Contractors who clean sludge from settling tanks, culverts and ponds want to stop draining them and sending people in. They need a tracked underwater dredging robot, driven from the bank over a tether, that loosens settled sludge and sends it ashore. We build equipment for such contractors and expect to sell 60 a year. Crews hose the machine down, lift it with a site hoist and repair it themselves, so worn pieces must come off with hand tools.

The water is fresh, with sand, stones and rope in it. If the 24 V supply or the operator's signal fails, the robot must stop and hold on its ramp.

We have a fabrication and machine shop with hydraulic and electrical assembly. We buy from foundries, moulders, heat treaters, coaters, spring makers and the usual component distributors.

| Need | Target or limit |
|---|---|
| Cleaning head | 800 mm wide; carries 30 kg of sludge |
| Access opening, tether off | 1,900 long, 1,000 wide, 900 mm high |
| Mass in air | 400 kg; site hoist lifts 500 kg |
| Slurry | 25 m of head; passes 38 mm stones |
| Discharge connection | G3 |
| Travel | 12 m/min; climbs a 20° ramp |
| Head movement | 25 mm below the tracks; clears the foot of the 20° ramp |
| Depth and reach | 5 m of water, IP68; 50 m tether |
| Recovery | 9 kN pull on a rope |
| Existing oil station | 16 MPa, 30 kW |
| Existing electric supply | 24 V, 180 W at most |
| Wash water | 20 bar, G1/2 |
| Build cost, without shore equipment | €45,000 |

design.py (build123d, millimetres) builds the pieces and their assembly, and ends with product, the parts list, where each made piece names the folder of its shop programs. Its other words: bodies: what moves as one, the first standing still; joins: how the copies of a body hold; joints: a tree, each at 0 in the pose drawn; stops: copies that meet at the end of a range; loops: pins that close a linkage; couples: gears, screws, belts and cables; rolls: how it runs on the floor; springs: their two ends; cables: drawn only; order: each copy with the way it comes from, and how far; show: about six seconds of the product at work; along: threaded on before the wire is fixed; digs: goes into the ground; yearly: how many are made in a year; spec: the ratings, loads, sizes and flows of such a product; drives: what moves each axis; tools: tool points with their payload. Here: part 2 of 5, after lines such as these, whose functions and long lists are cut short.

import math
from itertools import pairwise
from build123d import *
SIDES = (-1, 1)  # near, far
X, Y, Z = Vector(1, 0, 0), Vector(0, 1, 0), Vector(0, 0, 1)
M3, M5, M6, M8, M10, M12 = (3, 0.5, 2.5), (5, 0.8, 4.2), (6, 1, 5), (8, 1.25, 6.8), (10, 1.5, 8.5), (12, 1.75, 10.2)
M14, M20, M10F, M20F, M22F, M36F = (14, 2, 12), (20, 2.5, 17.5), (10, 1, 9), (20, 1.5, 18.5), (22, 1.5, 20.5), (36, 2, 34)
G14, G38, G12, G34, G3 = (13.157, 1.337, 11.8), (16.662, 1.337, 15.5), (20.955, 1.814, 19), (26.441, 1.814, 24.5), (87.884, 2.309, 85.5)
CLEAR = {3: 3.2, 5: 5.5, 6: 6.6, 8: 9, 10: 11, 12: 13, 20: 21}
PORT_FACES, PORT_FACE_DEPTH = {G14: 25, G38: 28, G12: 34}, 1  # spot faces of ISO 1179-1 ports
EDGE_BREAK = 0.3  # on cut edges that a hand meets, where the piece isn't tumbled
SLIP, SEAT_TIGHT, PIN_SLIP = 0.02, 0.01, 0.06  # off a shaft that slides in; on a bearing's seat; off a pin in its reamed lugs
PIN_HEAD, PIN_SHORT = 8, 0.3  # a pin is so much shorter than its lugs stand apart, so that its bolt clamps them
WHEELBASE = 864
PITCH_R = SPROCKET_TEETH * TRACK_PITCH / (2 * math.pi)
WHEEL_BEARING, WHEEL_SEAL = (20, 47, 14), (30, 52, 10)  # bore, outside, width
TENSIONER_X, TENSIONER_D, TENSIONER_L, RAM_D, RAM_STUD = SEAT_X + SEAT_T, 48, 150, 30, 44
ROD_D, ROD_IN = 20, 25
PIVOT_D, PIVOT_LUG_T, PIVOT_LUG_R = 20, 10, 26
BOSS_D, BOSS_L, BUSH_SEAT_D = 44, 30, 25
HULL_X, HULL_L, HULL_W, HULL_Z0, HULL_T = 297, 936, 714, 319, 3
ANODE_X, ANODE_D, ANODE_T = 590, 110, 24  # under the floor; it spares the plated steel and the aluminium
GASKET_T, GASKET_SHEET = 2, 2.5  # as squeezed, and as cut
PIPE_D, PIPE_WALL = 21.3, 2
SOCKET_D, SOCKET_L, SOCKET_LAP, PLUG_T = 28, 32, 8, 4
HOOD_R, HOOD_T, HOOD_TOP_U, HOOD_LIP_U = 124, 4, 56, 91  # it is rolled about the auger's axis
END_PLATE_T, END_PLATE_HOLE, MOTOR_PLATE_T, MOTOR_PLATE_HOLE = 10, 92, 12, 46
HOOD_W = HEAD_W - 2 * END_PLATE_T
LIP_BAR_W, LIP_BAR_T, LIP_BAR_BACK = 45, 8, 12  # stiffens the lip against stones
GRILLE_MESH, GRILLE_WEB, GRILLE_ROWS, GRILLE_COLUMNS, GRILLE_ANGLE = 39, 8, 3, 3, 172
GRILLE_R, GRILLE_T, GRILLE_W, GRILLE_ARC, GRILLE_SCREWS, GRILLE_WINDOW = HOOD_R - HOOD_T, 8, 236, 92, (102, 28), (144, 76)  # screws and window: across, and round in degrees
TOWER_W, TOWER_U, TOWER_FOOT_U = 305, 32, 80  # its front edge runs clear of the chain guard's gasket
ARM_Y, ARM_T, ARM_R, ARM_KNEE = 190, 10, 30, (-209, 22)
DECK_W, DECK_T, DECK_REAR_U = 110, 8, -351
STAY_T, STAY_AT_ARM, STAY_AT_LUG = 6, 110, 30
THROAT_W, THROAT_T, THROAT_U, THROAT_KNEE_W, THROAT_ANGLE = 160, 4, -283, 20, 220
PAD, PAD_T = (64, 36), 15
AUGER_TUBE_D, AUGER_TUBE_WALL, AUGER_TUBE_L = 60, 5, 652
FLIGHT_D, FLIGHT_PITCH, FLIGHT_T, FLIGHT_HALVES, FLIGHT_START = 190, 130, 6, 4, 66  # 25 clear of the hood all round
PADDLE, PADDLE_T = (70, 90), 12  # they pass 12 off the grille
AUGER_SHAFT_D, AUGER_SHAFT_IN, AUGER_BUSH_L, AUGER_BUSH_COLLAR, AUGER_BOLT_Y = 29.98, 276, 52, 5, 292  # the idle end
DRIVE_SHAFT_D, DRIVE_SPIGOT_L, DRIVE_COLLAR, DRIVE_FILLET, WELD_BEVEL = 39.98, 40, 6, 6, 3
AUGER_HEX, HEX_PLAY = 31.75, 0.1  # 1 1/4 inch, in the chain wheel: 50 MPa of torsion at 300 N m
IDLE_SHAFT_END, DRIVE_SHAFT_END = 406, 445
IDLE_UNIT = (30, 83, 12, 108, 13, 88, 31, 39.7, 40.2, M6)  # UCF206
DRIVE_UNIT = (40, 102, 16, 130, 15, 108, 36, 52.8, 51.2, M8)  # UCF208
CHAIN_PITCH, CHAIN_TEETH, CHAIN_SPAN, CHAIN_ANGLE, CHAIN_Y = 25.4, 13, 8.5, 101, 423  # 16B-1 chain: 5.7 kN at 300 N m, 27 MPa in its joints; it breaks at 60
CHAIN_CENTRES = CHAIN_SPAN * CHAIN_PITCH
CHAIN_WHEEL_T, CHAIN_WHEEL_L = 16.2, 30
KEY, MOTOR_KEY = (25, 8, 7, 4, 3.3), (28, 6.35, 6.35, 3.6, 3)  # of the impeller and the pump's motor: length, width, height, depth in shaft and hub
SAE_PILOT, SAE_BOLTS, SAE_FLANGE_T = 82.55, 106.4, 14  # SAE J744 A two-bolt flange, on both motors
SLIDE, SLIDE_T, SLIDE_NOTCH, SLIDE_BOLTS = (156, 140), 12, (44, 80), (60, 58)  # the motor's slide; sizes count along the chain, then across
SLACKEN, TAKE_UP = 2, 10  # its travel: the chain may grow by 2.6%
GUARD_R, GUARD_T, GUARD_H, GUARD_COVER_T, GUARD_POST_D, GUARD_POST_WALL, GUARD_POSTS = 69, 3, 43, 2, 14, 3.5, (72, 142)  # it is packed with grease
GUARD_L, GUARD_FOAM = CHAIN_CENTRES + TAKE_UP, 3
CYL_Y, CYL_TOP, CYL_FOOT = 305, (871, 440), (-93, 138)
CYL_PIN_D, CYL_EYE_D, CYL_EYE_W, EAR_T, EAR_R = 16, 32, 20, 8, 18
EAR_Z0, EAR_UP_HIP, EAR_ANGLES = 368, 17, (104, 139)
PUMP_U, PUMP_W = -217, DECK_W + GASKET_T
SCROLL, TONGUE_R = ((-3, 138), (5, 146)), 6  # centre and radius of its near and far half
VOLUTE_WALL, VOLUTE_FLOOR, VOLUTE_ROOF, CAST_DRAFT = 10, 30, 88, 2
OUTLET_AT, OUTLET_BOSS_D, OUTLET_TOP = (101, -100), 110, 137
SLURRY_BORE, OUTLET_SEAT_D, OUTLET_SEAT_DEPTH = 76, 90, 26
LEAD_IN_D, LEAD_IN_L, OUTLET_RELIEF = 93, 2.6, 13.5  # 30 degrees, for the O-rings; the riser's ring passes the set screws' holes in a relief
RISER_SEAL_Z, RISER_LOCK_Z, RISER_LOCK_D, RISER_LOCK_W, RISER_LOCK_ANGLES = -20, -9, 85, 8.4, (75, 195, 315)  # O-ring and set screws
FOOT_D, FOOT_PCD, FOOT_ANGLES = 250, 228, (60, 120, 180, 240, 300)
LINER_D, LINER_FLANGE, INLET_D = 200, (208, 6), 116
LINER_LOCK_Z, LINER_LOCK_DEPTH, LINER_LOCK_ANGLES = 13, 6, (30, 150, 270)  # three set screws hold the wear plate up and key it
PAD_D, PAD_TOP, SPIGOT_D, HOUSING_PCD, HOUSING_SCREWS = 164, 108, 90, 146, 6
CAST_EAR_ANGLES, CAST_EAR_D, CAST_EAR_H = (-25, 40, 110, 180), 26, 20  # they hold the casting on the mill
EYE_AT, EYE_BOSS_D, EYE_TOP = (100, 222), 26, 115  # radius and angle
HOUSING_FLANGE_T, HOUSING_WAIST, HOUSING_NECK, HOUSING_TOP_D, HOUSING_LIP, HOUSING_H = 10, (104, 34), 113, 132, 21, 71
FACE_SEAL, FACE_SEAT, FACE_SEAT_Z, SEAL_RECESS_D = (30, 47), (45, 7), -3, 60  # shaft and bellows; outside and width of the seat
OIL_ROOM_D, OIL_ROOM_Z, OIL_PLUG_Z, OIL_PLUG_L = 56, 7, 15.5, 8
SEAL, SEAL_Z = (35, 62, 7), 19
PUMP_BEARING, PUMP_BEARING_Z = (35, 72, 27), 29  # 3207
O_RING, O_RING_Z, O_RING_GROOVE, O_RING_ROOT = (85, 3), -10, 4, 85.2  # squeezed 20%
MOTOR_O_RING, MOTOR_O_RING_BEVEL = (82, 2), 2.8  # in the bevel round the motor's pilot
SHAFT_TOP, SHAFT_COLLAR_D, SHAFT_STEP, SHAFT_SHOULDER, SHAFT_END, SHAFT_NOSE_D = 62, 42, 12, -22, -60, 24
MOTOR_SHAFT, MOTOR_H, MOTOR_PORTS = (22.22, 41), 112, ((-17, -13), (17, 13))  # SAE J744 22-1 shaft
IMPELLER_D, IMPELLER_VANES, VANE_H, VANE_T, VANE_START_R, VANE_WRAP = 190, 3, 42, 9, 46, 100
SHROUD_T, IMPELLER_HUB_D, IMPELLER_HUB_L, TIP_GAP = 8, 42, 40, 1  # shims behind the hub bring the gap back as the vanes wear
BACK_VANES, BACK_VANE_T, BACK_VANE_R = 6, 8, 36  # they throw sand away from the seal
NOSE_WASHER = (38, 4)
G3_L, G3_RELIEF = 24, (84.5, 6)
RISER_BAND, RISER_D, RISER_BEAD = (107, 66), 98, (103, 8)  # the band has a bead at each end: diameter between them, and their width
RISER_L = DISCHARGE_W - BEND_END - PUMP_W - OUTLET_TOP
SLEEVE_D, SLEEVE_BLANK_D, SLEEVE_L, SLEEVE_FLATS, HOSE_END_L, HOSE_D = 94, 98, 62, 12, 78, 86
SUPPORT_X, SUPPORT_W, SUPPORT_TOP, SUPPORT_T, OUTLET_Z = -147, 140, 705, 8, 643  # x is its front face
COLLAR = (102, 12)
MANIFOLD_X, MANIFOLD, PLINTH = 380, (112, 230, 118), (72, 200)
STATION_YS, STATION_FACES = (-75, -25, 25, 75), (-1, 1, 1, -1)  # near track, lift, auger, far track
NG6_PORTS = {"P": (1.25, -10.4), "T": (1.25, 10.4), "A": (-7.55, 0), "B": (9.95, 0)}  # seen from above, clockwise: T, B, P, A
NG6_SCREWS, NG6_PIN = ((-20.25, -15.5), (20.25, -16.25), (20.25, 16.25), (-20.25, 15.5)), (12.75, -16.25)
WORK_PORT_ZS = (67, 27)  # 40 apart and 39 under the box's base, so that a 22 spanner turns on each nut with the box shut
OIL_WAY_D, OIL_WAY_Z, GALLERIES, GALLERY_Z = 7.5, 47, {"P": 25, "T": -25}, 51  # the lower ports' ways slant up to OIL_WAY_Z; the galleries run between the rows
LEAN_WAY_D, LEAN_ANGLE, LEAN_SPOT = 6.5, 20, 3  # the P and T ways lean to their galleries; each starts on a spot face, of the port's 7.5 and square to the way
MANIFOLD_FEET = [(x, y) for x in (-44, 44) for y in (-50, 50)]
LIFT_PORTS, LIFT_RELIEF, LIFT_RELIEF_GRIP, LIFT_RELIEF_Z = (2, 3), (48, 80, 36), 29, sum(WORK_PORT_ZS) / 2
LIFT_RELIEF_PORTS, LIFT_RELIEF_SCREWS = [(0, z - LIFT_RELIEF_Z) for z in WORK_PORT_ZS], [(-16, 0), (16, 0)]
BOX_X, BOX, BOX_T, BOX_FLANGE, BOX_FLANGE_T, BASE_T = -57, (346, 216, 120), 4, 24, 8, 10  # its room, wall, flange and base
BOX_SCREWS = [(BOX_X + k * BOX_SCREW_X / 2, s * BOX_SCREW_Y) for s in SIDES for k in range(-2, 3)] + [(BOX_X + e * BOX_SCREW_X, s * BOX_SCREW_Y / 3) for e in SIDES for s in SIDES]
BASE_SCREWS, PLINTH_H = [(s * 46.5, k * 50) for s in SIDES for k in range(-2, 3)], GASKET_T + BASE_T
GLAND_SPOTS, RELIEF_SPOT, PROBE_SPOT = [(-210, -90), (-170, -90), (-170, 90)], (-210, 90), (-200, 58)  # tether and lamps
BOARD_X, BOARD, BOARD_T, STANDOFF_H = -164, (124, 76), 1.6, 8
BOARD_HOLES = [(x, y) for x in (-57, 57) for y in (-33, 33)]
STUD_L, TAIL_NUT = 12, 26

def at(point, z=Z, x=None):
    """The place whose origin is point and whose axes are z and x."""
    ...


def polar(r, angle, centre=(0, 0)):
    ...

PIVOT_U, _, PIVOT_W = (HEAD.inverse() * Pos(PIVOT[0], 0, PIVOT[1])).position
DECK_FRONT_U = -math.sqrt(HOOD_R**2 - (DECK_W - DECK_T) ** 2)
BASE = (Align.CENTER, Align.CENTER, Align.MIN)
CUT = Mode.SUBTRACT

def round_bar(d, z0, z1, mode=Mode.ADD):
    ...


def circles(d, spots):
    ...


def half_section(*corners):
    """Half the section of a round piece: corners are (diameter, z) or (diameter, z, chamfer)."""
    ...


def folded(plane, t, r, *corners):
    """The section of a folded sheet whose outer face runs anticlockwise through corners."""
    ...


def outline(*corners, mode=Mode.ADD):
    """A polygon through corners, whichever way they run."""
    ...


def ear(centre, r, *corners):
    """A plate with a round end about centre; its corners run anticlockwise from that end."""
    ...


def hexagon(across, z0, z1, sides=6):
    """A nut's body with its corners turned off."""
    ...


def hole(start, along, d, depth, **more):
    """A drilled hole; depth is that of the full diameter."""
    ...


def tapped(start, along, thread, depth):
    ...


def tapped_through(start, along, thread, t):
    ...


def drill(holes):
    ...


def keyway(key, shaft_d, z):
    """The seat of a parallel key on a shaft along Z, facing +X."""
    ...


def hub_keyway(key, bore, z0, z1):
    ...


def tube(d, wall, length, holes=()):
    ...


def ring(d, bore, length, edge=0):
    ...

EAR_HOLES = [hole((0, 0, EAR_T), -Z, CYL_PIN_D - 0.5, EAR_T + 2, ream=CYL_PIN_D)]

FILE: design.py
def make_pipe_plug():
    stem = PIPE_D - 2 * PIPE_WALL - 0.4
    with BuildPart() as plug:
        revolve(half_section((0, -PLUG_T), (stem, -PLUG_T, 0.6), (stem, 0), (PIPE_D, 0), (PIPE_D, PLUG_T, 1), (0, PLUG_T)), Axis.Z)
    return plug.part


def make_clamp_pad():
    with BuildPart() as pad:
        with BuildSketch():
            RectangleRounded(*PAD, 3)
        extrude(amount=PAD_T)
    return pad.part


# ---- Head

def sector(angle, arc):
    """A wedge from the auger's axis, whose cut is square to a shell that is rolled about it."""
    outline((0, 0), *(polar(2 * HOOD_R, angle + k * arc / 2) for k in (-1, 0, 1)))


def round_hood(r, angle, y):
    """A place on a shell about the auger's axis; z points out."""
    u, w = polar(1, angle)
    return at((r * u, y, r * w), (u, 0, w), Y)


GRILLE_SEATS = [round_hood(GRILLE_R - GRILLE_T, GRILLE_ANGLE + e * GRILLE_SCREWS[1], s * GRILLE_SCREWS[0]) for s in SIDES for e in SIDES]
GRILLE_HOLES = [hole(seat.position, seat.z_axis.direction, CLEAR[8], GRILLE_T + 1, countersink=2.24 * 8, lead=1) for seat in GRILLE_SEATS]
HOOD_HOLES = [hole((seat * Pos(0, 0, GRILLE_T)).position, seat.z_axis.direction, CLEAR[8], HOOD_T + 1, lead=1) for seat in GRILLE_SEATS]


def hood_blank():
    r, inner = HOOD_R, HOOD_R - HOOD_T
    with BuildPart() as hood:
        with BuildSketch(Plane.XZ):
            with BuildLine():
                Polyline((0, inner), (HOOD_TOP_U, inner), (HOOD_TOP_U, r), (0, r))
                Polyline((0, -inner), (HOOD_LIP_U, -inner), (HOOD_LIP_U, -r), (0, -r))
                for radius in (r, inner):
                    CenterArc((0, 0), radius, 90, 180)
            make_face()
        extrude(amount=HOOD_W / 2, both=True)
        with BuildSketch(Plane.XZ):  # the window before the suction throat
            sector(GRILLE_ANGLE, GRILLE_WINDOW[1])
        extrude(amount=GRILLE_WINDOW[0] / 2, both=True, mode=CUT)
    return hood.part


def make_hood():
    with BuildPart() as hood:
        add(hood_blank())
        drill(HOOD_HOLES)
    return hood.part


def grille_blank():
    inner, pitch = GRILLE_R - GRILLE_T, GRILLE_MESH + GRILLE_WEB
    mesh, step = 2 * math.degrees(math.asin(GRILLE_MESH / 2 / inner)), math.degrees(pitch / inner)
    with BuildPart() as grille:
        with BuildSketch(Plane.XZ):
            sector(GRILLE_ANGLE, GRILLE_ARC)
            Circle(GRILLE_R, mode=Mode.INTERSECT)
            Circle(inner, mode=CUT)
        extrude(amount=GRILLE_W / 2, both=True)
        with BuildSketch(*[Plane.XZ.offset((k - (GRILLE_COLUMNS - 1) / 2) * pitch) for k in range(GRILLE_COLUMNS)]):  # the holes widen toward the pump
            for k in range(GRILLE_ROWS):
                outline(*(polar(r, GRILLE_ANGLE + (k - (GRILLE_ROWS - 1) / 2) * step + s * mesh / 2) for r, s in ((inner / 2, -1), (2 * inner, -1), (2 * inner, 1), (inner / 2, 1))))
        extrude(amount=GRILLE_MESH / 2, both=True, mode=CUT)
    return grille.part


def make_grille():
    with BuildPart() as grille:
        add(grille_blank())
        drill(GRILLE_HOLES)
    return grille.part


def make_lip_bar():
    with BuildPart() as bar:
        with BuildSketch():
            Rectangle(LIP_BAR_W, HOOD_W - 1, align=(Align.MAX, Align.CENTER))
        extrude(amount=LIP_BAR_T)
    return bar.part


def hood_end():
    with BuildSketch() as end:
        with BuildLine():
            Polyline((0, -HOOD_R), (HOOD_LIP_U, -HOOD_R), (HOOD_TOP_U, HOOD_R), (0, HOOD_R))
            CenterArc((0, 0), HOOD_R, 90, 180)
        make_face()
        fillet(end.vertices().filter_by(lambda v: v.X > 1), 3)
    return end.sketch


UCF_SPOTS, STUD_SPOTS = ([(u * unit[1] / 2, w * unit[1] / 2) for u in SIDES for w in SIDES] for unit in (IDLE_UNIT, DRIVE_UNIT))
SAE_SPOTS = [(0, s * SAE_BOLTS / 2) for s in SIDES]
SLIDE_SPOTS = [(along * SLIDE_BOLTS[0] + (TAKE_UP - SLACKEN) / 2, across * SLIDE_BOLTS[1]) for along in SIDES for across in SIDES]
TOWER_SPOTS = [polar(across, CHAIN_ANGLE + 90, polar(CHAIN_CENTRES + along, CHAIN_ANGLE)) for along, across in SLIDE_SPOTS]
GUARD_SPOTS = [polar(reach, CHAIN_ANGLE) for reach in GUARD_POSTS]
END_PLATE_HOLES = [hole((*spot, END_PLATE_T), -Z, CLEAR[10], END_PLATE_T + 1) for spot in UCF_SPOTS]
MOTOR_PLATE_HOLES = [tapped_through((*spot, MOTOR_PLATE_T), -Z, thread, MOTOR_PLATE_T) for thread, spots in ((M14, STUD_SPOTS), (M10, TOWER_SPOTS), (M6, GUARD_SPOTS)) for spot in spots]
SLIDE_HOLES = [tapped_through((*spot, SLIDE_T), -Z, M12, SLIDE_T) for spot in SAE_SPOTS]


def make_end_plate():
    with BuildPart() as plate:
        with BuildSketch():
            add(hood_end())
            Circle(END_PLATE_HOLE / 2, mode=CUT)
        extrude(amount=END_PLATE_T)
        drill(END_PLATE_HOLES)
    return plate.part


def make_motor_plate():
    with BuildPart() as plate:
        with BuildSketch() as shape:
            with BuildLine():
                Polyline((0, -HOOD_R), (HOOD_LIP_U, -HOOD_R), (TOWER_FOOT_U, 0), (TOWER_U, TOWER_W), (-HOOD_R, TOWER_W), (-HOOD_R, 0))
                CenterArc((0, 0), HOOD_R, 180, 90)
            make_face()
            fillet(shape.vertices().group_by(Axis.Y)[-1], 15)
            fillet(shape.vertices().sort_by(Axis.X)[-1], 3)
            Circle(MOTOR_PLATE_HOLE / 2, mode=CUT)
            with Locations(polar(CHAIN_CENTRES + (TAKE_UP - SLACKEN) / 2, CHAIN_ANGLE)):
                SlotCenterToCenter(SLACKEN + TAKE_UP, MOTOR_PLATE_HOLE, rotation=CHAIN_ANGLE, mode=CUT)
        extrude(amount=MOTOR_PLATE_T)
        drill(MOTOR_PLATE_HOLES)
    return plate.part


def make_motor_slide():
    """Carries the auger's motor and tensions the chain; it is bedded on the tower with sealant."""
    with BuildPart() as slide:
        with BuildSketch():
            RectangleRounded(*SLIDE, 10)
            with GridLocations(SLIDE[0], 0, 2, 1):
                RectangleRounded(*SLIDE_NOTCH, 12, mode=CUT)
            with GridLocations(2 * SLIDE_BOLTS[0], 2 * SLIDE_BOLTS[1], 2, 2):
                SlotCenterToCenter(SLACKEN + TAKE_UP, CLEAR[10], mode=CUT)
            Circle((SAE_PILOT + 0.35) / 2, mode=CUT)
        extrude(amount=SLIDE_T)
        drill(SLIDE_HOLES)
    return slide.part


def make_lift_arm():
    pivot = (PIVOT_U, PIVOT_W)
    with BuildPart() as arm:
        with BuildSketch():
            add(ear(pivot, ARM_R, ARM_KNEE, (30 - HOOD_R, ARM_KNEE[1]), (DECK_FRONT_U + 2, DECK_W - DECK_T), (DECK_FRONT_U + 2, DECK_W + 6), (DECK_REAR_U + 30, DECK_W + 6)))
            Circle(HOOD_R, mode=CUT)
            circles(BOSS_D + 0.3, [pivot])
        extrude(amount=ARM_T)
    return arm.part


BOSS_HOLES = [hole((0, 0, BOSS_L), -Z, BUSH_SEAT_D - 0.5, BOSS_L + 2, ream=BUSH_SEAT_D)]


def make_pivot_boss():
    return ring(BOSS_D, BUSH_SEAT_D, BOSS_L, 0.8)


def make_pivot_bush():
    return ring(BUSH_SEAT_D + 0.06, PIVOT_D + 0.12, BOSS_L, 0.5)


def pin(d, grip, holes):
    """A headed pin that slides into its lugs."""
    shank, end = d - PIN_SLIP, grip - PIN_SHORT
    with BuildPart() as part:
        revolve(half_section((0, -5), (d + PIN_HEAD, -5, 1), (d + PIN_HEAD, 0), (shank, 0), (shank, end, 0.8), (0, end)), Axis.Z)
        drill(holes)
    return part.part


PIVOT_GRIP, CYL_GRIP = BOSS_L + 2 + 2 * PIVOT_LUG_T, CYL_EYE_W + 2 + 2 * EAR_T
PIVOT_PIN_HOLES, CYL_PIN_HOLES = ([tapped((0, 0, grip - PIN_SHORT), -Z, M8, 16)] for grip in (PIVOT_GRIP, CYL_GRIP))
PIN_WASHER = (28, 3)


def make_pivot_pin():
    return pin(PIVOT_D, PIVOT_GRIP, PIVOT_PIN_HOLES)


def make_cylinder_pin():
    return pin(CYL_PIN_D, CYL_GRIP, CYL_PIN_HOLES)


def make_pin_washer():
    return ring(PIN_WASHER[0], CLEAR[8], PIN_WASHER[1])


def make_hood_lug():
    def shifted(p):
        return (p[0] - CYL_FOOT[0], p[1] - CYL_FOOT[1])

    front, rear = EAR_ANGLES
    with BuildPart() as lug:
        with BuildSketch():
            add(ear((0, 0), EAR_R, *(shifted(polar(r, angle)) for angle, r in ((rear, HOOD_R + 3), (rear, HOOD_R - 9), (front, HOOD_R - 9), (front, HOOD_R + 5)))))
            circles(2 * HOOD_R, [shifted((0, 0))])
        extrude(amount=EAR_T)
        drill(EAR_HOLES)
    return lug.part


def make_hood_stay():
    """Leads a cylinder's pull from its lug into arm and pump deck; the hood then sees less than 30 MPa when the head is stuck."""
    span = CYL_Y - CYL_GRIP / 2 - ARM_Y - ARM_T / 2
    with BuildPart() as stay:
        with BuildSketch():
            outline((0, 0), (0, span), (-STAY_AT_LUG, span), (-STAY_AT_ARM, 0))
        extrude(amount=STAY_T)
    return stay.part


FOOT_SPOTS = [polar(FOOT_PCD / 2, angle) for angle in FOOT_ANGLES]


def make_pump_deck():
    with BuildPart() as deck:
        with BuildSketch():
            with Locations((DECK_REAR_U - PUMP_U, 0)):
                Rectangle(DECK_FRONT_U - DECK_REAR_U, 2 * ARM_Y - ARM_T, align=(Align.MIN, Align.CENTER))
            Circle(INLET_D / 2, mode=CUT)
            circles(CLEAR[10], FOOT_SPOTS)
        extrude(amount=DECK_T)
    return deck.part


THROAT_PATH = [(THROAT_U, DECK_W - DECK_T), (THROAT_U, THROAT_KNEE_W), polar(HOOD_R, THROAT_ANGLE)]
THROAT_DOWN = (Vector(THROAT_PATH[2]) - Vector(THROAT_PATH[1])).normalized().rotate(Axis.Z, -90)


def make_throat_floor():
    with BuildPart() as floor:
        extrude(folded(Plane.XZ, THROAT_T, THROAT_T + 1, *throat_outside(THROAT_T)), THROAT_W / 2, both=True)
    return floor.part


def throat_outside(offset):
    """The throat's floor, so far outside its wetted face."""
    top, knee, lip = map(Vector, THROAT_PATH)
    return [top - X * offset, knee + (THROAT_DOWN - X) * (offset / (1 - THROAT_DOWN.X)), lip + THROAT_DOWN * offset]


def make_throat_side():
    corners = [(p.X, p.Y) for p in throat_outside(THROAT_T + 5)]
    with BuildPart() as side:
        with BuildSketch():
            outline(*corners, (0, 0), (DECK_FRONT_U - 5, DECK_W - DECK_T - 9), (DECK_FRONT_U - 5, DECK_W - DECK_T))
            Circle(HOOD_R, mode=CUT)
        extrude(amount=THROAT_T)
    return side.part


NIPPLE_HOLES = [tapped_through((GUARD_L / 2, -GUARD_R - GUARD_T, GUARD_H / 2), Y, M6, GUARD_T)]


def guard_outline(r, mode=Mode.ADD):
    with Locations((GUARD_L / 2, 0)):
        SlotCenterToCenter(GUARD_L, 2 * r, mode=mode)


def make_guard_band():
    with BuildPart() as band:
        with BuildSketch():
            guard_outline(GUARD_R + GUARD_T)
            guard_outline(GUARD_R, CUT)
            with Locations((GUARD_L / 2, 0)):
                Rectangle(0.4, 3 * GUARD_R, align=(Align.CENTER, Align.MIN), mode=CUT)  # the welded seam
        extrude(amount=GUARD_H)
        drill(NIPPLE_HOLES)
    return band.part


def make_guard_cover():
    with BuildPart() as cover:
        with BuildSketch():
            guard_outline(GUARD_R + GUARD_T)
            circles(CLEAR[6], [(reach, 0) for reach in GUARD_POSTS])
        extrude(amount=GUARD_COVER_T)
    return cover.part


def make_guard_gasket():
    with BuildPart() as gasket:
        with BuildSketch():
            guard_outline(GUARD_R + GUARD_T + 2)
            circles(2 * GUARD_R - 24, [(0, 0), (GUARD_L, 0)])
            circles(GUARD_POST_D + 0.4, [(reach, 0) for reach in GUARD_POSTS])
        extrude(amount=GUARD_FOAM)
    return gasket.part


def make_guard_post():
    return tube(GUARD_POST_D, GUARD_POST_WALL, GASKET_T + GUARD_H)


# ---- Auger; its pieces lie along their own Z

def cross_hole(d, z, bore=12.2):
    return hole((d / 2, 0, z), -X, bore, d + 2, lead=1)


AUGER_TUBE_HOLES = [cross_hole(AUGER_TUBE_D, AUGER_TUBE_L / 2 - AUGER_BOLT_Y)]
AUGER_BUSH_D = AUGER_TUBE_D - 2 * AUGER_TUBE_WALL - 0.4
AUGER_BUSH_HOLES = [cross_hole(AUGER_BUSH_D, AUGER_BOLT_Y - AUGER_TUBE_L / 2)]
AUGER_SHAFT_HOLES = [cross_hole(AUGER_SHAFT_D, AUGER_BOLT_Y - AUGER_SHAFT_IN)]
IDLE_SHAFT_L = IDLE_SHAFT_END - AUGER_SHAFT_IN
PULLER_HOLES = [tapped((0, 0, IDLE_SHAFT_L), -Z, M6, 12)]


def make_auger_tube():
    return tube(AUGER_TUBE_D, AUGER_TUBE_WALL, AUGER_TUBE_L, AUGER_TUBE_HOLES)


def hex_section(across):
    """A hexagon with a flat toward +X."""
    with BuildSketch() as section:
        RegularPolygon(across / 2, 6, major_radius=False, rotation=30)
    return section.sketch


def make_idle_bush():
    bore = AUGER_SHAFT_D + 0.12
    with BuildPart() as bush:
        revolve(half_section((bore, -AUGER_BUSH_L), (AUGER_BUSH_D, -AUGER_BUSH_L, 1), (AUGER_BUSH_D, 0), (AUGER_TUBE_D, 0), (AUGER_TUBE_D, AUGER_BUSH_COLLAR, 1), (bore, AUGER_BUSH_COLLAR, 1)), Axis.Z)
        drill(AUGER_BUSH_HOLES)
    return bush.part


def make_idle_shaft():
    with BuildPart() as shaft:
        revolve(half_section((0, 0), (AUGER_SHAFT_D, 0, 1), (AUGER_SHAFT_D, IDLE_SHAFT_L, 1), (0, IDLE_SHAFT_L)), Axis.Z)
        drill(PULLER_HOLES + AUGER_SHAFT_HOLES)
    return shaft.part


DRIVE_SHAFT_L = DRIVE_SHAFT_END - AUGER_TUBE_L / 2  # from the tube's end
WHEEL_SEAT_L = DRIVE_SHAFT_END - CHAIN_Y + CHAIN_WHEEL_T / 2
DRIVE_SHAFT_CORNERS = [(0, -DRIVE_SPIGOT_L), (AUGER_BUSH_D, -DRIVE_SPIGOT_L, 1), (AUGER_BUSH_D, 0), (AUGER_TUBE_D, 0, WELD_BEVEL), (AUGER_TUBE_D, DRIVE_COLLAR, 0.5),
                       (DRIVE_SHAFT_D, DRIVE_COLLAR), (DRIVE_SHAFT_D, DRIVE_SHAFT_L, 2), (0, DRIVE_SHAFT_L)]


def drive_shaft_blank():
    with BuildPart() as shaft:
        revolve(half_section(*DRIVE_SHAFT_CORNERS), Axis.Z)
    return shaft.part


def make_drive_shaft():
    with BuildPart() as shaft:
        add(drive_shaft_blank())
        fillet(shaft.edges().filter_by_position(Axis.Z, DRIVE_COLLAR, DRIVE_COLLAR).filter_by(GeomType.CIRCLE).sort_by(SortBy.RADIUS)[0], DRIVE_FILLET)
        with BuildSketch(Plane.XY.offset(DRIVE_SHAFT_L)):
            Circle(DRIVE_SHAFT_D)
            add(hex_section(AUGER_HEX), mode=CUT)
        extrude(amount=-WHEEL_SEAT_L, mode=CUT)
    return shaft.part


def flight_rise(r):
    """Half the thickness of a flight, measured along the axis at radius r."""
    return FLIGHT_T / 2 * math.hypot(1, FLIGHT_PITCH / (2 * math.pi * r))


def helical(section, left, turns, start=0):
    """Sweeps a section in the XZ plane along the flights' helix."""
    way = -1 if left else 1
    path = Edge.make_helix(FLIGHT_PITCH, FLIGHT_PITCH * turns, FLIGHT_D / 2, lefthand=left)
    return Solid.sweep(section, path, is_frenet=True).rotate(Axis.Z, way * 360 * start).translate((0, 0, FLIGHT_PITCH * start))


def flight(left):
    """Half a turn of flight, pressed from a flat ring sector."""
    inner, outer = AUGER_TUBE_D / 2 + 0.1, FLIGHT_D / 2
    radii = [inner + (outer - inner) * f for f in (0, 0.15, 0.35, 0.65, 1)]
    with BuildSketch(Plane.XZ) as section:
        with BuildLine():
            for s in SIDES:
                Spline(*[(r, s * flight_rise(r)) for r in radii])
            for r in (inner, outer):
                Line((r, -flight_rise(r)), (r, flight_rise(r)))
        make_face()
    with BuildPart() as part:
        add(helical(section.sketch.face(), left, 0.498, 0.001))
    return part.part


def make_right_flight():
    return flight(False)


def make_left_flight():
    return flight(True)


def make_paddle():
    with BuildPart() as paddle:
        with BuildSketch() as blade:
            Rectangle(*PADDLE, align=(Align.MIN, Align.CENTER))
            fillet(blade.vertices().group_by(Axis.X)[-1], 12)
        extrude(amount=PADDLE_T)
    return paddle.part


# ---- Slurry pump

PARTING = (VOLUTE_FLOOR + VOLUTE_ROOF) / 2


def drafted(shape, z0, z1, edge):
    """A cast body that is widest at the volute's parting, with rounded edges."""
    with BuildPart() as body:
        for z in (z0, z1):
            extrude(Pos(0, 0, PARTING) * shape, z - PARTING, taper=CAST_DRAFT)
        levels = body.edges().group_by(Axis.Z)
        fillet(levels[0] + levels[-1], edge)
    return body.part


def volute(wall):
    """The scroll and its outlet channel, grown by wall from the wetted room."""
    (near_x, near_r), (far_x, far_r) = SCROLL
    front = far_x + far_r + wall
    with BuildSketch() as scroll:
        with BuildLine():
            CenterArc((far_x, 0), far_r + wall, 0, 180)
            near = CenterArc((near_x, 0), near_r + wall, 180, 135)
            Polyline(near @ 1, (front, OUTLET_AT[1]), (front, 0))
        make_face()
        with Locations(OUTLET_AT):
            Circle(CHANNEL_R + wall)
        fillet(scroll.vertices().sort_by(Axis.Y)[0], TONGUE_R)
    return drafted(scroll.sketch, VOLUTE_FLOOR - wall, VOLUTE_ROOF + wall, 14 + wall)


def cast_boss(d, face, root, stock=0):
    """A drafted boss that is d across at the height of its machined face."""
    way, slope = math.copysign(1, face - root), 2 * math.tan(math.radians(CAST_DRAFT))
    return half_section((0, root), (d + slope * abs(face - root), root), (d - slope * stock, face + way * stock), (0, face + way * stock))


EYE_SPOT = polar(*EYE_AT)
CHANNEL_R = sum(SCROLL[1]) - OUTLET_AT[0]
CAST_EARS = [polar(r + VOLUTE_WALL + 9, angle, centre) for angle, (centre, r) in zip(CAST_EAR_ANGLES, [(OUTLET_AT, CHANNEL_R)] + 3 * [((SCROLL[1][0], 0), SCROLL[1][1])])]
GATE_FLAT_X = CAST_EARS[-1][0] - 9
CAST_EAR_HOLES = [hole((*spot, PARTING + CAST_EAR_H / 2), -Z, CLEAR[6], CAST_EAR_H + 1) for spot in CAST_EARS]

def casing_outside(stock=0):
    with BuildPart() as body:
        add(volute(VOLUTE_WALL))
        revolve(cast_boss(FOOT_D, 0, VOLUTE_FLOOR + 14, stock), Axis.Z)
        revolve(cast_boss(PAD_D, PAD_TOP, VOLUTE_ROOF, stock), Axis.Z)
        revolve(Pos(*OUTLET_AT) * cast_boss(OUTLET_BOSS_D, OUTLET_TOP, VOLUTE_ROOF - 22, stock), Axis((*OUTLET_AT, 0), Z))
        revolve(Pos(*EYE_SPOT) * cast_boss(EYE_BOSS_D, EYE_TOP, VOLUTE_ROOF, stock), Axis((*EYE_SPOT, 0), Z))
        with BuildSketch(mode=Mode.PRIVATE) as web:  # between the pad and the outlet
            SlotCenterPoint(Vector(OUTLET_AT) * 0.6, Vector(OUTLET_AT) * 0.7, 56)
        add(drafted(web.sketch, PARTING - 8, PAD_TOP - 2, 4))
        with BuildSketch(mode=Mode.PRIVATE) as lobe:
            SlotCenterToCenter(4, CAST_EAR_D)
        for spot, angle in zip(CAST_EARS, CAST_EAR_ANGLES):
            add(Location((*spot, 0), angle) * Pos(-2, 0) * drafted(lobe.sketch, PARTING - CAST_EAR_H / 2, PARTING + CAST_EAR_H / 2, 3))
    return body.part


HOUSING_SPOTS = [polar(HOUSING_PCD / 2, k * 360 / HOUSING_SCREWS) for k in range(HOUSING_SCREWS)]
CASING_FOOT_HOLES = [tapped((*spot, 0), Z, M10, 17.5) for spot in FOOT_SPOTS]
CASING_TOP_HOLES = [tapped((*spot, PAD_TOP), -Z, M8, 12) for spot in HOUSING_SPOTS] + [tapped((*EYE_SPOT, EYE_TOP), -Z, M8, 15)]


RISER_LOCKS = [at((*OUTLET_AT, OUTLET_TOP + RISER_LOCK_Z), (*polar(1, angle), 0)) for angle in RISER_LOCK_ANGLES]
RISER_LOCK_HOLES = [tapped((place * Pos(0, 0, OUTLET_BOSS_D / 2 + 1)).position, -place.z_axis.direction, M8, 15) for place in RISER_LOCKS]
LINER_LOCKS = [at((0, 0, LINER_LOCK_Z), (*polar(1, angle), 0)) for angle in LINER_LOCK_ANGLES]
LINER_LOCK_HOLES = [tapped((place * Pos(0, 0, FOOT_D / 2 + 1)).position, -place.z_axis.direction, M8, (FOOT_D - LINER_D) / 2 + 4) for place in LINER_LOCKS]
WEAR_PLATE_HOLES = [hole((place * Pos(0, 0, LINER_D / 2)).position, -place.z_axis.direction, 8.5, LINER_LOCK_DEPTH) for place in LINER_LOCKS]


def lead_in(d, z):
    """The cone that eases an O-ring into a bore; z is its mouth."""
    return half_section((0, z - LEAD_IN_L), (d, z - LEAD_IN_L), (LEAD_IN_D, z), (0, z))


def make_pump_casing():
    with BuildPart() as casing:
        add(casing_outside())
        add(volute(0), mode=CUT)
        split(bisect_by=Plane.YZ.offset(GATE_FLAT_X))
        round_bar(LINER_D, 0, VOLUTE_FLOOR + 2, CUT)
        round_bar(LINER_FLANGE[0], 0, LINER_FLANGE[1], CUT)
        round_bar(SPIGOT_D, VOLUTE_ROOF - 2, PAD_TOP, CUT)
        revolve(lead_in(SPIGOT_D, PAD_TOP), Axis.Z, mode=CUT)
        with Locations(OUTLET_AT):
            round_bar(SLURRY_BORE, VOLUTE_ROOF - 20, OUTLET_TOP, CUT)
            round_bar(OUTLET_SEAT_D, OUTLET_TOP - OUTLET_SEAT_DEPTH, OUTLET_TOP, CUT)  # the riser is plugged in and locked, not screwed
            round_bar(LEAD_IN_D, OUTLET_TOP - OUTLET_RELIEF, OUTLET_TOP, CUT)
        revolve(Pos(*OUTLET_AT) * lead_in(OUTLET_SEAT_D, OUTLET_TOP - OUTLET_RELIEF), Axis((*OUTLET_AT, 0), Z), mode=CUT)
        drill(CASING_FOOT_HOLES + CASING_TOP_HOLES + CAST_EAR_HOLES + RISER_LOCK_HOLES + LINER_LOCK_HOLES)
    return casing.part


def make_wear_plate():
    with BuildPart() as plate:
        revolve(half_section((INLET_D, 0, 3), (LINER_FLANGE[0] - 0.4, 0, 0.5), (LINER_FLANGE[0] - 0.4, LINER_FLANGE[1], 0.5), (LINER_D - 0.3, LINER_FLANGE[1]), (LINER_D - 0.3, VOLUTE_FLOOR, 1), (INLET_D, VOLUTE_FLOOR, 3)), Axis.Z)
        drill(WEAR_PLATE_HOLES)
    return plate.part


def make_pump_gasket():
    with BuildPart() as gasket:
        with BuildSketch():
            Circle(FOOT_D / 2)
            Circle(INLET_D / 2 + 3, mode=CUT)
            circles(CLEAR[10], FOOT_SPOTS)
        extrude(amount=GASKET_SHEET)
    return gasket.part


HOUSING_HOLES = [hole((*spot, 0), Z, CLEAR[8], HOUSING_FLANGE_T + 1) for spot in HOUSING_SPOTS]
HOUSING_TOP_HOLES = [tapped((*spot, HOUSING_H), -Z, M10, 15.5) for spot in SAE_SPOTS]
OIL_PORT = at((0, HOUSING_WAIST[0] / 2, OIL_PLUG_Z), Y)  # the oil is looked at here: if it is milky, the face seal is due
OIL_HOLES = [tapped(OIL_PORT.position, -Y, M10F, OIL_PLUG_L + 2.5), hole(OIL_PORT.position, -Y, 6, (HOUSING_WAIST[0] - OIL_ROOM_D) / 2 + 1)]
CIRCLIP_Z, CIRCLIP = PUMP_BEARING_Z + PUMP_BEARING[2], (75, 2.5, 2.65)  # DIN 472 72: groove, thickness, slot
SHAFT_CLIP = (33, 1.5, 1.6)  # DIN 471 35


def groove(d, root, z, wide):
    """The corners of a groove at z in a spigot, from below."""
    return [(d, z - wide / 2), (root, z - wide / 2), (root, z + wide / 2), (d, z + wide / 2)]


def make_bearing_housing():
    spigot, foot, lip, pilot = SPIGOT_D - 0.05, VOLUTE_ROOF - PAD_TOP, HOUSING_H - HOUSING_LIP, HOUSING_H - 7
    outside = [(spigot, foot, 1), *groove(spigot, O_RING_ROOT, O_RING_Z, O_RING_GROOVE), (spigot, 0), (PAD_D, 0, 0.5), (PAD_D, HOUSING_FLANGE_T, 0.5),
               (HOUSING_WAIST[0], HOUSING_FLANGE_T), HOUSING_WAIST, (HOUSING_NECK, HOUSING_WAIST[1], EDGE_BREAK), (HOUSING_NECK, lip), (HOUSING_TOP_D, lip, EDGE_BREAK), (HOUSING_TOP_D, HOUSING_H, 0.5)]
    inside = [(SAE_PILOT + 0.05, HOUSING_H, MOTOR_O_RING_BEVEL), (SAE_PILOT + 0.05, pilot), (PUMP_BEARING[1], pilot, 1), (PUMP_BEARING[1], CIRCLIP_Z + CIRCLIP[2]), (CIRCLIP[0], CIRCLIP_Z + CIRCLIP[2]), (CIRCLIP[0], CIRCLIP_Z), (PUMP_BEARING[1], CIRCLIP_Z),
              (PUMP_BEARING[1], PUMP_BEARING_Z), (SEAL[1], PUMP_BEARING_Z, 1), (SEAL[1], SEAL_Z), (OIL_ROOM_D, SEAL_Z), (OIL_ROOM_D, OIL_ROOM_Z), (36, OIL_ROOM_Z), (36, FACE_SEAT_Z + FACE_SEAT[1]),
              (FACE_SEAT[0], FACE_SEAT_Z + FACE_SEAT[1]), (FACE_SEAT[0], FACE_SEAT_Z, 1), (SEAL_RECESS_D, FACE_SEAT_Z), (SEAL_RECESS_D, foot, 3)]
    with BuildPart() as housing:
        revolve(half_section(*outside, *inside), Axis.Z)
        drill(HOUSING_HOLES + HOUSING_TOP_HOLES + OIL_HOLES)
    return housing.part


SHAFT_HOLES = [tapped((0, 0, SHAFT_END), Z, M10, 22)]
SHAFT_SOCKET_Z = HOUSING_H - MOTOR_SHAFT[1] - 4
SHAFT_KEY_Z = (SHAFT_END + SHAFT_SHOULDER) / 2
SHAFT_CLIP_Z, SEAL_JOURNAL, SEAL_LEAD = PUMP_BEARING_Z - SHAFT_CLIP[2] / 2, SEAL[0] - 0.06, 5  # the bearing slides over the lip seal's journal


def make_pump_shaft():
    seat, nose, socket = PUMP_BEARING[0] + SEAT_TIGHT, SHAFT_NOSE_D - SLIP, MOTOR_SHAFT[0] + 0.04
    clip = [*groove(SEAL_JOURNAL, SHAFT_CLIP[0], SHAFT_CLIP_Z, SHAFT_CLIP[2])[:3], (seat, PUMP_BEARING_Z)]
    with BuildPart() as shaft:
        revolve(half_section((0, SHAFT_END), (nose, SHAFT_END, 1), (nose, SHAFT_SHOULDER), (FACE_SEAL[0], SHAFT_SHOULDER, 1), (FACE_SEAL[0], SHAFT_STEP), (SEAL_JOURNAL, SHAFT_STEP + SEAL_LEAD), *clip, (seat, CIRCLIP_Z),
                             (SHAFT_COLLAR_D, CIRCLIP_Z), (SHAFT_COLLAR_D, SHAFT_TOP, 1), (socket, SHAFT_TOP, 0.5), (socket, SHAFT_SOCKET_Z), (0, SHAFT_SOCKET_Z)), Axis.Z)
        extrude(keyway(KEY, SHAFT_NOSE_D, SHAFT_KEY_Z), KEY[2], mode=CUT)
        hub_keyway(MOTOR_KEY, MOTOR_SHAFT[0], SHAFT_SOCKET_Z + 4, SHAFT_TOP)
        drill(SHAFT_HOLES)
    return shaft.part


IMPELLER_Z = VOLUTE_FLOOR + TIP_GAP
IMPELLER_TOP = PAD_TOP + SHAFT_SHOULDER - IMPELLER_Z


def impeller_body(stock=0):
    """Shroud, hub, backswept vanes and back vanes; stock is left on the faces that are turned."""
    outer = IMPELLER_D / 2 + stock
    with BuildSketch() as vane:
        with BuildLine(mode=Mode.PRIVATE) as path:
            ThreePointArc(polar(VANE_START_R, 0), polar((VANE_START_R + IMPELLER_D / 2) / 2 - 2, VANE_WRAP * 0.6), polar(IMPELLER_D / 2 + 12, VANE_WRAP * 1.2))
        SlotArc(path.line.edge(), VANE_T)
        Rectangle(IMPELLER_D, IMPELLER_D / 2, rotation=VANE_WRAP + 2, align=Align.MIN, mode=CUT)  # blunt trailing edge
    with BuildPart() as body:
        with BuildSketch(Plane.XY.offset(-stock)):
            with PolarLocations(0, IMPELLER_VANES):
                add(vane.sketch)
        extrude(amount=VANE_H + stock)
        round_bar(IMPELLER_D + 90, VANE_H, VANE_H + SHROUD_T)
        round_bar(IMPELLER_HUB_D, IMPELLER_TOP - IMPELLER_HUB_L - stock, VANE_H)
        fillet([e for e in body.edges().filter_by_position(Axis.Z, VANE_H, VANE_H) if e.length < 3 * IMPELLER_D], 3)
        with BuildSketch(Plane.XY.offset(VANE_H + SHROUD_T)):
            Circle(IMPELLER_HUB_D / 2)
            with PolarLocations(BACK_VANE_R + IMPELLER_D / 4, BACK_VANES, start_angle=30):
                SlotOverall(IMPELLER_D / 2, BACK_VANE_T)
        extrude(amount=IMPELLER_TOP + stock - VANE_H - SHROUD_T)
        fillet([e for e in body.edges().filter_by_position(Axis.Z, VANE_H + SHROUD_T, VANE_H + SHROUD_T) if e.length < 3 * IMPELLER_D], 2)
        round_bar(2 * outer, -stock, IMPELLER_TOP + stock, Mode.INTERSECT)
    return body.part


def make_impeller():
    with BuildPart() as impeller:
        add(impeller_body())
        round_bar(SHAFT_NOSE_D, 0, IMPELLER_TOP, CUT)
        hub_keyway(KEY, SHAFT_NOSE_D, 0, IMPELLER_TOP)
    return impeller.part


def make_impeller_washer():
    return ring(NOSE_WASHER[0], CLEAR[10], NOSE_WASHER[1])


def g3_end(z, way):
    """A male G3 thread with its relief, from the shoulder at z to the end."""
    relief, wide = G3_RELIEF
    return [(relief, z), (relief, z + way * wide), (G3[0], z + way * wide), (G3[0], z + way * G3_L, 1.6), (SLURRY_BORE, z + way * G3_L)]


def make_riser():
    spigot, neck, foot = OUTLET_SEAT_D - 0.06, LEAD_IN_D - 0.1, 1 - OUTLET_SEAT_DEPTH
    grooves = groove(spigot, O_RING_ROOT, RISER_SEAL_Z, O_RING_GROOVE) + groove(spigot, RISER_LOCK_D, RISER_LOCK_Z, RISER_LOCK_W)[:3]
    low, *root, high = groove(RISER_BAND[0], RISER_BEAD[0], RISER_BAND[1] / 2, RISER_BAND[1] - 2 * RISER_BEAD[1])
    waist = [(*low, EDGE_BREAK), *root, (*high, EDGE_BREAK)]
    with BuildPart() as riser:
        revolve(half_section((SLURRY_BORE, foot), (spigot, foot, 0.6), *grooves, (neck, grooves[-1][1]), (neck, 0), (RISER_BAND[0], 0, 1), *waist, (*RISER_BAND, 2), (RISER_D, RISER_BAND[1]), (RISER_D, RISER_L, 1), *g3_end(RISER_L, 1)), Axis.Z)
    return riser.part


def double_nipple(d, z0, z1, back):
    with BuildPart() as nipple:
        revolve(half_section(*g3_end(z0 - back, -1)[::-1], *([(G3[0], z0 - back), (G3[0], z0)] if back else []), (d, z0, 1), (d, z1, 1), *g3_end(z1, 1)), Axis.Z)
    return nipple.part


def sleeve_blank():
    return double_nipple(SLEEVE_BLANK_D, 0, SLEEVE_L, 0)


def make_hose_sleeve():
    with BuildPart() as sleeve:
        add(sleeve_blank())
        with BuildSketch():
            Circle(SLEEVE_D)
            RegularPolygon(SLEEVE_D / 2, SLEEVE_FLATS, major_radius=False, rotation=180 / SLEEVE_FLATS, mode=CUT)
        extrude(amount=SLEEVE_L, mode=CUT)
    return sleeve.part


def make_outlet_nipple():
    return double_nipple(COLLAR[0], 0, COLLAR[1], SUPPORT_T - 1)


# ---- Valve manifold and valve box

def manifold_ports():
    """The ports of each side, as (thread, place): a place lies in the port's spot face, and its z points out."""
    wide, long = (side / 2 - PORT_FACE_DEPTH for side in MANIFOLD[:2])
    work = [(G38, at((face * wide, y, z), X * face, Y)) for y, face in zip(STATION_YS, STATION_FACES) for z in WORK_PORT_ZS]
    return work + [(thread, at((x, s * long, GALLERY_Z), Y * s, X)) for s, thread in zip(SIDES, (G12, G14)) for x in GALLERIES.values()]


def port_hole(thread, place):
    return tapped(place.position, -place.z_axis.direction, thread, STUD_L + 2)


def lean_spots(port):
    """The spot faces of the P or T ways; z points out along the way."""
    x, dy = NG6_PORTS[port]
    return [Location((x, y + dy, MANIFOLD[2]), (0, -math.copysign(LEAN_ANGLE, GALLERIES[port]), 0)) * Pos(0, 0, -LEAN_SPOT) for y in STATION_YS]


def manifold_holes():
    """The holes of the valve face and its shoulder, and those that are drilled in a jig."""
    wide, long, high = MANIFOLD
    top, jig = [tapped((*spot, high - PLINTH_H), -Z, M6, 15) for spot in BASE_SCREWS], [tapped((x, y, 0), Z, M8, 15) for x, y in MANIFOLD_FEET]
    jig += [hole((x, s * (long / 2 - PORT_FACE_DEPTH), GALLERY_Z), Y * -s, G14[2], long / 2 + 1) for x in GALLERIES.values() for s in SIDES]
    for y, face in zip(STATION_YS, STATION_FACES):
        top += [tapped((dx, y + dy, high), -Z, M5, 10) for dx, dy in NG6_SCREWS] + [hole((NG6_PIN[0], y + NG6_PIN[1], high), -Z, 4, 5)]
        for port, z, meet in zip("BA" if face > 0 else "AB", WORK_PORT_ZS, (WORK_PORT_ZS[0], OIL_WAY_Z)):
            start, end = Vector(face * (wide - STUD_L - 4) / 2, y, z), Vector(NG6_PORTS[port][0], y, meet)
            top.append(hole((end.X, y, high), -Z, OIL_WAY_D, high - meet + 3))
            jig.append(hole(start, end - start, OIL_WAY_D, math.ceil((end - start).length)))
    depth = math.floor((high - GALLERY_Z) / math.cos(math.radians(LEAN_ANGLE))) - LEAN_SPOT
    jig += [hole(spot.position, -spot.z_axis.direction, LEAN_WAY_D, depth) for port in GALLERIES for spot in lean_spots(port)]
    jig += [tapped((wide / 2, STATION_YS[1] + across, LIFT_RELIEF_Z + up), -X, M6, 12) for across, up in LIFT_RELIEF_SCREWS]
    return top, jig


def make_manifold():
    wide, long, high = MANIFOLD
    with BuildPart() as block:
        Box(wide, long, high - PLINTH_H, align=BASE)
        Box(*PLINTH, high, align=BASE)
        for k, (thread, place) in enumerate(manifold_ports()):
            with Locations(place):  # the lift's relief valve seals on the plain face round its ports
                round_bar(thread[0] if k in LIFT_PORTS else PORT_FACES[thread], 0, PORT_FACE_DEPTH, CUT)
        with Locations(*lean_spots("P"), *lean_spots("T")):
            round_bar(OIL_WAY_D, 0, 2 * LEAN_SPOT, CUT)
        for holes in ([port_hole(*port) for port in manifold_ports()], *manifold_holes()):
            drill(holes)
    return block.part


def plinth_window():
    RectangleRounded(PLINTH[0] + 2, PLINTH[1] + 2, 2, mode=CUT)


def make_base_gasket():
    with BuildPart() as gasket:
        with BuildSketch():
            RectangleRounded(*MANIFOLD[:2], 3)
            plinth_window()
            circles(CLEAR[6], BASE_SCREWS)
        extrude(amount=GASKET_SHEET)
    return gasket.part


BASE_HOLES = [tapped_through((*spot, BASE_T), -Z, thread, BASE_T) for thread, spots in ((M6, BOX_SCREWS), (M20F, [*GLAND_SPOTS, RELIEF_SPOT])) for spot in spots]
BASE_HOLES += [hole((*spot, BASE_T), -Z, CLEAR[6], BASE_T + 1) for spot in BASE_SCREWS] + [tapped((*spot, BASE_T), -Z, M3, 5) for spot in [*((BOARD_X + x, y) for x, y in BOARD_HOLES), PROBE_SPOT]]


def box_outline():
    with Locations((BOX_X, 0)):
        RectangleRounded(BOX[0] + 2 * BOX_FLANGE, BOX[1] + 2 * BOX_FLANGE, 10)


def make_box_base():
    with BuildPart() as base:
        with BuildSketch():
            box_outline()
            plinth_window()
        extrude(amount=BASE_T)
        drill(BASE_HOLES)
    return base.part


def box_frame(t):
    with BuildPart() as frame:
        with BuildSketch():
            box_outline()
            with Locations((BOX_X, 0)):
                RectangleRounded(*BOX[:2], 2, mode=CUT)
            circles(CLEAR[6], BOX_SCREWS)
        extrude(amount=t)
    return frame.part


def make_box_gasket():
    return box_frame(GASKET_SHEET)


def make_box_flange():
    return box_frame(BOX_FLANGE_T)


COVER_HALF, COVER_H, COVER_R = BOX[1] / 2 + BOX_T, BOX[2] + BOX_T - GASKET_T - BOX_FLANGE_T, 1.25 * BOX_T


def make_box_cover():
    """Its top bears 70 MPa at 5 m."""
    with BuildPart() as cover:
        extrude(folded(Plane.YZ, BOX_T, COVER_R, (COVER_HALF, 0), (COVER_HALF, COVER_H), (-COVER_HALF, COVER_H), (-COVER_HALF, 0)), BOX[0] / 2, both=True)
    return cover.part


def make_box_end():
    with BuildPart() as end:
        with BuildSketch() as plate:
            Rectangle(2 * COVER_HALF, COVER_H, align=(Align.CENTER, Align.MIN))
            fillet(plate.vertices().group_by(Axis.Y)[-1], COVER_R + BOX_T)
        extrude(amount=BOX_T)
    return end.part


def make_junction_board():
    with BuildPart() as board:
        with BuildSketch():
            Rectangle(*BOARD)
            circles(CLEAR[3], BOARD_HOLES)
        extrude(amount=BOARD_T)
    return board.part


# ---- Bought parts

HEX_SIZES = {6: (10, 4, 5.2), 8: (13, 5.3, 6.8), 10: (16, 6.4, 8.4), 12: (18, 7.5, 10.8), 14: (21, 8.8, 12.8), 20: (30, 12.5, 18)}  # across flats, bolt head, nut
CAP_SIZES = {4: (7, 3), 5: (8.5, 4), 6: (10, 5), 8: (13, 6), 10: (16, 8), 12: (18, 10)}  # head, key


def shank(d, length):
    revolve(half_section((0, 0), (0, -length), (d, -length, min(0.6, 0.12 * d)), (d, 0)), Axis.Z)


def key_socket(key, top, depth):
    with BuildSketch(Plane.XY.offset(top)) as socket:
        RegularPolygon(key / 2, 6, major_radius=False)
    extrude(socket.sketch, -depth, mode=CUT)


def hex_bolt(d, length):
    with BuildPart() as bolt:
        add(hexagon(HEX_SIZES[d][0], 0, HEX_SIZES[d][1]))
        shank(d, length)
    return bolt.part


def cap_screw(d, length):
    head, key = CAP_SIZES[d]
    with BuildPart() as screw:
        revolve(half_section((0, 0), (head, 0), (head, d, 0.09 * d), (0, d)), Axis.Z)
        shank(d, length)
        key_socket(key, d, 0.55 * d)
    return screw.part


def button_screw(d, length, head, high, key):
    with BuildPart() as screw:
        with BuildSketch(Plane.XZ):
            with BuildLine():
                Polyline((0.22 * head, high), (0, high), (0, 0), (head / 2, 0), (head / 2, 0.15 * high))
                SagittaArc((head / 2, 0.15 * high), (0.22 * head, high), -0.1 * high)
            make_face()
        revolve(axis=Axis.Z)
        shank(d, length)
        key_socket(key, high, 0.6 * high)
    return screw.part


def countersunk_screw(d, length):
    with BuildPart() as screw:
        revolve(half_section((0, 0), (0, -length), (d, -length, 0.1 * d), (d, -0.62 * d), (2.24 * d, 0)), Axis.Z)
        key_socket(CAP_SIZES[d - 2][1], 0, 0.4 * d)
    return screw.part


def set_screw(d, length):
    with BuildPart() as screw:
        shank(d, length)
        key_socket(d / 2, 0, min(0.585 * d, 0.58 * length))
    return screw.part


def locking_nut(d):
    across, _, body = HEX_SIZES[d]
    with BuildPart() as part:
        add(hexagon(across, 0, body))
        revolve(half_section((0, body), (0.94 * across, body), (0.8 * across, body + 0.3 * d), (0, body + 0.3 * d)), Axis.Z)
        round_bar(d, 0, 3 * d, CUT)
    return part.part


def studding(d, length):
    with BuildPart() as rod:
        shank(d, length)
    return rod.part


def make_dome_nut():
    with BuildPart() as part:
        add(hexagon(13, 0, 6.4))
        round_bar(12.3, 6, 9.85)
        with Locations((0, 0, 9.85)):
            Sphere(6.15)
        round_bar(8, 0, 9.6, CUT)
    return part.part


GREASE_Z, GREASE_TILT, RAM_L = 35, 18, 116  # the grease valve looks at the beam's window


def make_tensioner_barrel():
    with BuildPart() as barrel:
        revolve(half_section((0, ROD_IN + 3), (ROD_D, ROD_IN + 3), (ROD_D, 0), (TENSIONER_D, 0, 1), (TENSIONER_D, TENSIONER_L, 2), (RAM_D, TENSIONER_L), (RAM_D, GREASE_Z + 5), (0, GREASE_Z + 5)), Axis.Z)
        with Locations(at((0, 0, GREASE_Z), X)):
            round_bar(22, RAM_D / 2 + 1, 30)
            add(hexagon(17, 29, 42))
            round_bar(6.5, 41, 52)
    return barrel.part


def make_tensioner_ram():
    with BuildPart() as ram:
        revolve(half_section((0, -RAM_L), (RAM_D - 0.06, -RAM_L, 1), (RAM_D - 0.06, 0), (ROD_D, 0), (ROD_D, RAM_STUD, 1), (0, RAM_STUD)), Axis.Z)
    return ram.part


def bearing_inner(size):
    bore, outside, wide = size
    return ring(bore + 0.32 * (outside - bore), bore, wide)


def bearing_outer(size):
    bore, outside, wide = size
    inner, race = bore + 0.32 * (outside - bore) + 0.1, outside - 0.3 * (outside - bore)
    with BuildPart() as part:
        revolve(half_section((inner, 0.3), (race, 0.3), (race, 0), (outside, 0, 0.3), (outside, wide, 0.3), (race, wide), (race, wide - 0.3), (inner, wide - 0.3)), Axis.Z)
    return part.part


def parallel_key(key):
    with BuildPart() as part:
        with BuildSketch():
            SlotOverall(key[0], key[1])
        extrude(amount=key[2])
        levels = part.edges().group_by(Axis.Z)
        chamfer(levels[0] + levels[-1], 0.3)
    return part.part


def make_bore_circlip():
    outer, wide, gap = CIRCLIP[0] / 2, 6.4, 9.6
    with BuildPart() as clip:
        with BuildSketch():
            Circle(outer)
            with Locations((0, -0.2 * wide)):
                Circle(outer - 0.8 * wide, mode=CUT)
            with Locations((0, 4.8 - outer)):
                Rectangle(gap + 14, 6)
            Rectangle(gap, 2 * outer, align=(Align.CENTER, Align.MAX), mode=CUT)
            circles(3, [(s * (gap / 2 + 3.5), 5.2 - outer) for s in SIDES])
        extrude(amount=CIRCLIP[1])
    return clip.part


def make_shaft_circlip():
    root, wide, gap = SHAFT_CLIP[0] / 2, 3.9, 2
    with BuildPart() as clip:
        with BuildSketch():
            with Locations((0, 0.2 * wide)):
                Circle(root + 0.8 * wide)
            with Locations((0, -root - 2.4)):
                Rectangle(gap + 10, 6.4)
            Circle(root, mode=CUT)
            Rectangle(gap, 4 * root, align=(Align.CENTER, Align.MAX), mode=CUT)
            circles(2.5, [(s * (gap / 2 + 2.5), -root - 2.8) for s in SIDES])
        extrude(amount=SHAFT_CLIP[1])
    return clip.part


def make_shaft_seal():
    bore, (_, outside, w) = SEAL_JOURNAL, SEAL
    case = [(0.93, 0), (1, 0.1), (1, 0.9), (0.93, 1), (0.76, 1), (0.72, 0.95), (0.72, 0.28)]
    lips = [(0.3, 0.28), (0.25, 0.42), (0.4, 0.6), (0.36, 0.88), (0.23, 0.95), (0, 0.72), (0.205, 0.28), (0, 0.1), (0, 0.04), (0.22, 0)]
    with BuildPart() as seal:
        revolve(half_section(*[(bore + a * (outside - bore), b * w) for a, b in case], *[(bore + 2 * a * w, b * w) for a, b in lips]), Axis.Z)
    return seal.part


def make_wheel_seal():
    bore, outside, w = WHEEL_SEAL
    with BuildPart() as seal:
        revolve(half_section((bore, 0, 0.5), (outside, 0, 0.5), (outside, w), (outside - 4, w), (outside - 4, w - 2), (outside - 6, w - 2), (outside - 6, w), (bore, w, 0.5)), Axis.Z)
    return seal.part


RUBBER_GRIP = 0.08


def make_face_seal_seat():
    return ring(FACE_SEAT[0] + RUBBER_GRIP, FACE_SEAL[0] + 2, FACE_SEAT[1], 0.5)


def make_face_seal_head():
    bore, outside = FACE_SEAL[0] - RUBBER_GRIP, FACE_SEAL[1]
    high = FACE_SEAT_Z - SHAFT_SHOULDER
    with BuildPart() as head:  # bellows, spring and sliding ring
        revolve(half_section((bore, 0), (outside, 0, 1), (outside, 3), (outside - 4, 3), (outside - 4, high - 7), (outside, high - 7), (outside, high - 2), (bore + 10, high - 2), (bore + 10, high), (bore + 3, high), (bore + 3, 8), (bore, 8)), Axis.Z)
    return head.part


def make_oil_plug():
    with BuildPart() as plug:
        shank(M10F[0], OIL_PLUG_L)
        key_socket(5, 0, 4)
    return plug.part


NIPPLE_STUD = 5.5


def make_grease_nipple():
    with BuildPart() as nipple:
        shank(M6[0], NIPPLE_STUD)
        add(hexagon(7, 0, 3))
        revolve(half_section((0, 2), (6, 2), (6, 3.5), (4.5, 5.5), (6.5, 7.5), (6.5, 8.5), (4, 10.5), (0, 10.5)), Axis.Z)
    return nipple.part


def make_anode():
    with BuildPart() as anode:
        revolve(half_section((CLEAR[10], 0), (ANODE_D, 0), (ANODE_D, ANODE_T, 10), (CLEAR[10], ANODE_T)), Axis.Z)
    return anode.part


TRIM_T, TRIM_GRIP = 2, 7


def edge_trim(opening):
    """A U-section round an opening in the hull's sheet, which lies under z = 0."""
    def grown(by):
        return opening[0] + 2 * by, opening[1] + 2 * by, opening[2] + by

    with BuildPart() as trim:
        with BuildSketch(Plane.XY.offset(TRIM_T)):
            RectangleRounded(*grown(TRIM_GRIP))
            RectangleRounded(*grown(-TRIM_T), mode=CUT)
        extrude(amount=-HULL_T - 2 * TRIM_T)
        with BuildSketch():
            RectangleRounded(*grown(2 * TRIM_GRIP))
            RectangleRounded(*opening, mode=CUT)
        extrude(amount=-HULL_T, mode=CUT)
    return trim.part


def o_ring(bore, cord):
    with BuildPart() as seal:
        Torus((bore + cord) / 2, cord / 2)
    return seal.part


def make_eye_bolt():
    with BuildPart() as bolt:
        revolve(half_section((0, 0), (20, 0), (20, 2.7), (6, 6), (0, 6)), Axis.Z)
        with Locations(at((0, 0, 18), Y)):
            Torus(14, 3.9)
        shank(8, 13)
    return bolt.part


def on_track(s):
    """The place on the track's pitch line, s along it from its rear end; z points out."""
    quarter = math.pi * PITCH_R / 2
    forward = min(max(s - quarter, 0), WHEELBASE) - min(max(s - 3 * quarter - WHEELBASE, 0), WHEELBASE)
    straight = min(max(s - quarter, 0), WHEELBASE) + min(max(s - 3 * quarter - WHEELBASE, 0), WHEELBASE)
    return Pos(forward, 0, 0) * Rot(0, math.degrees((s - straight) / PITCH_R) - 90, 0) * Pos(0, 0, PITCH_R)
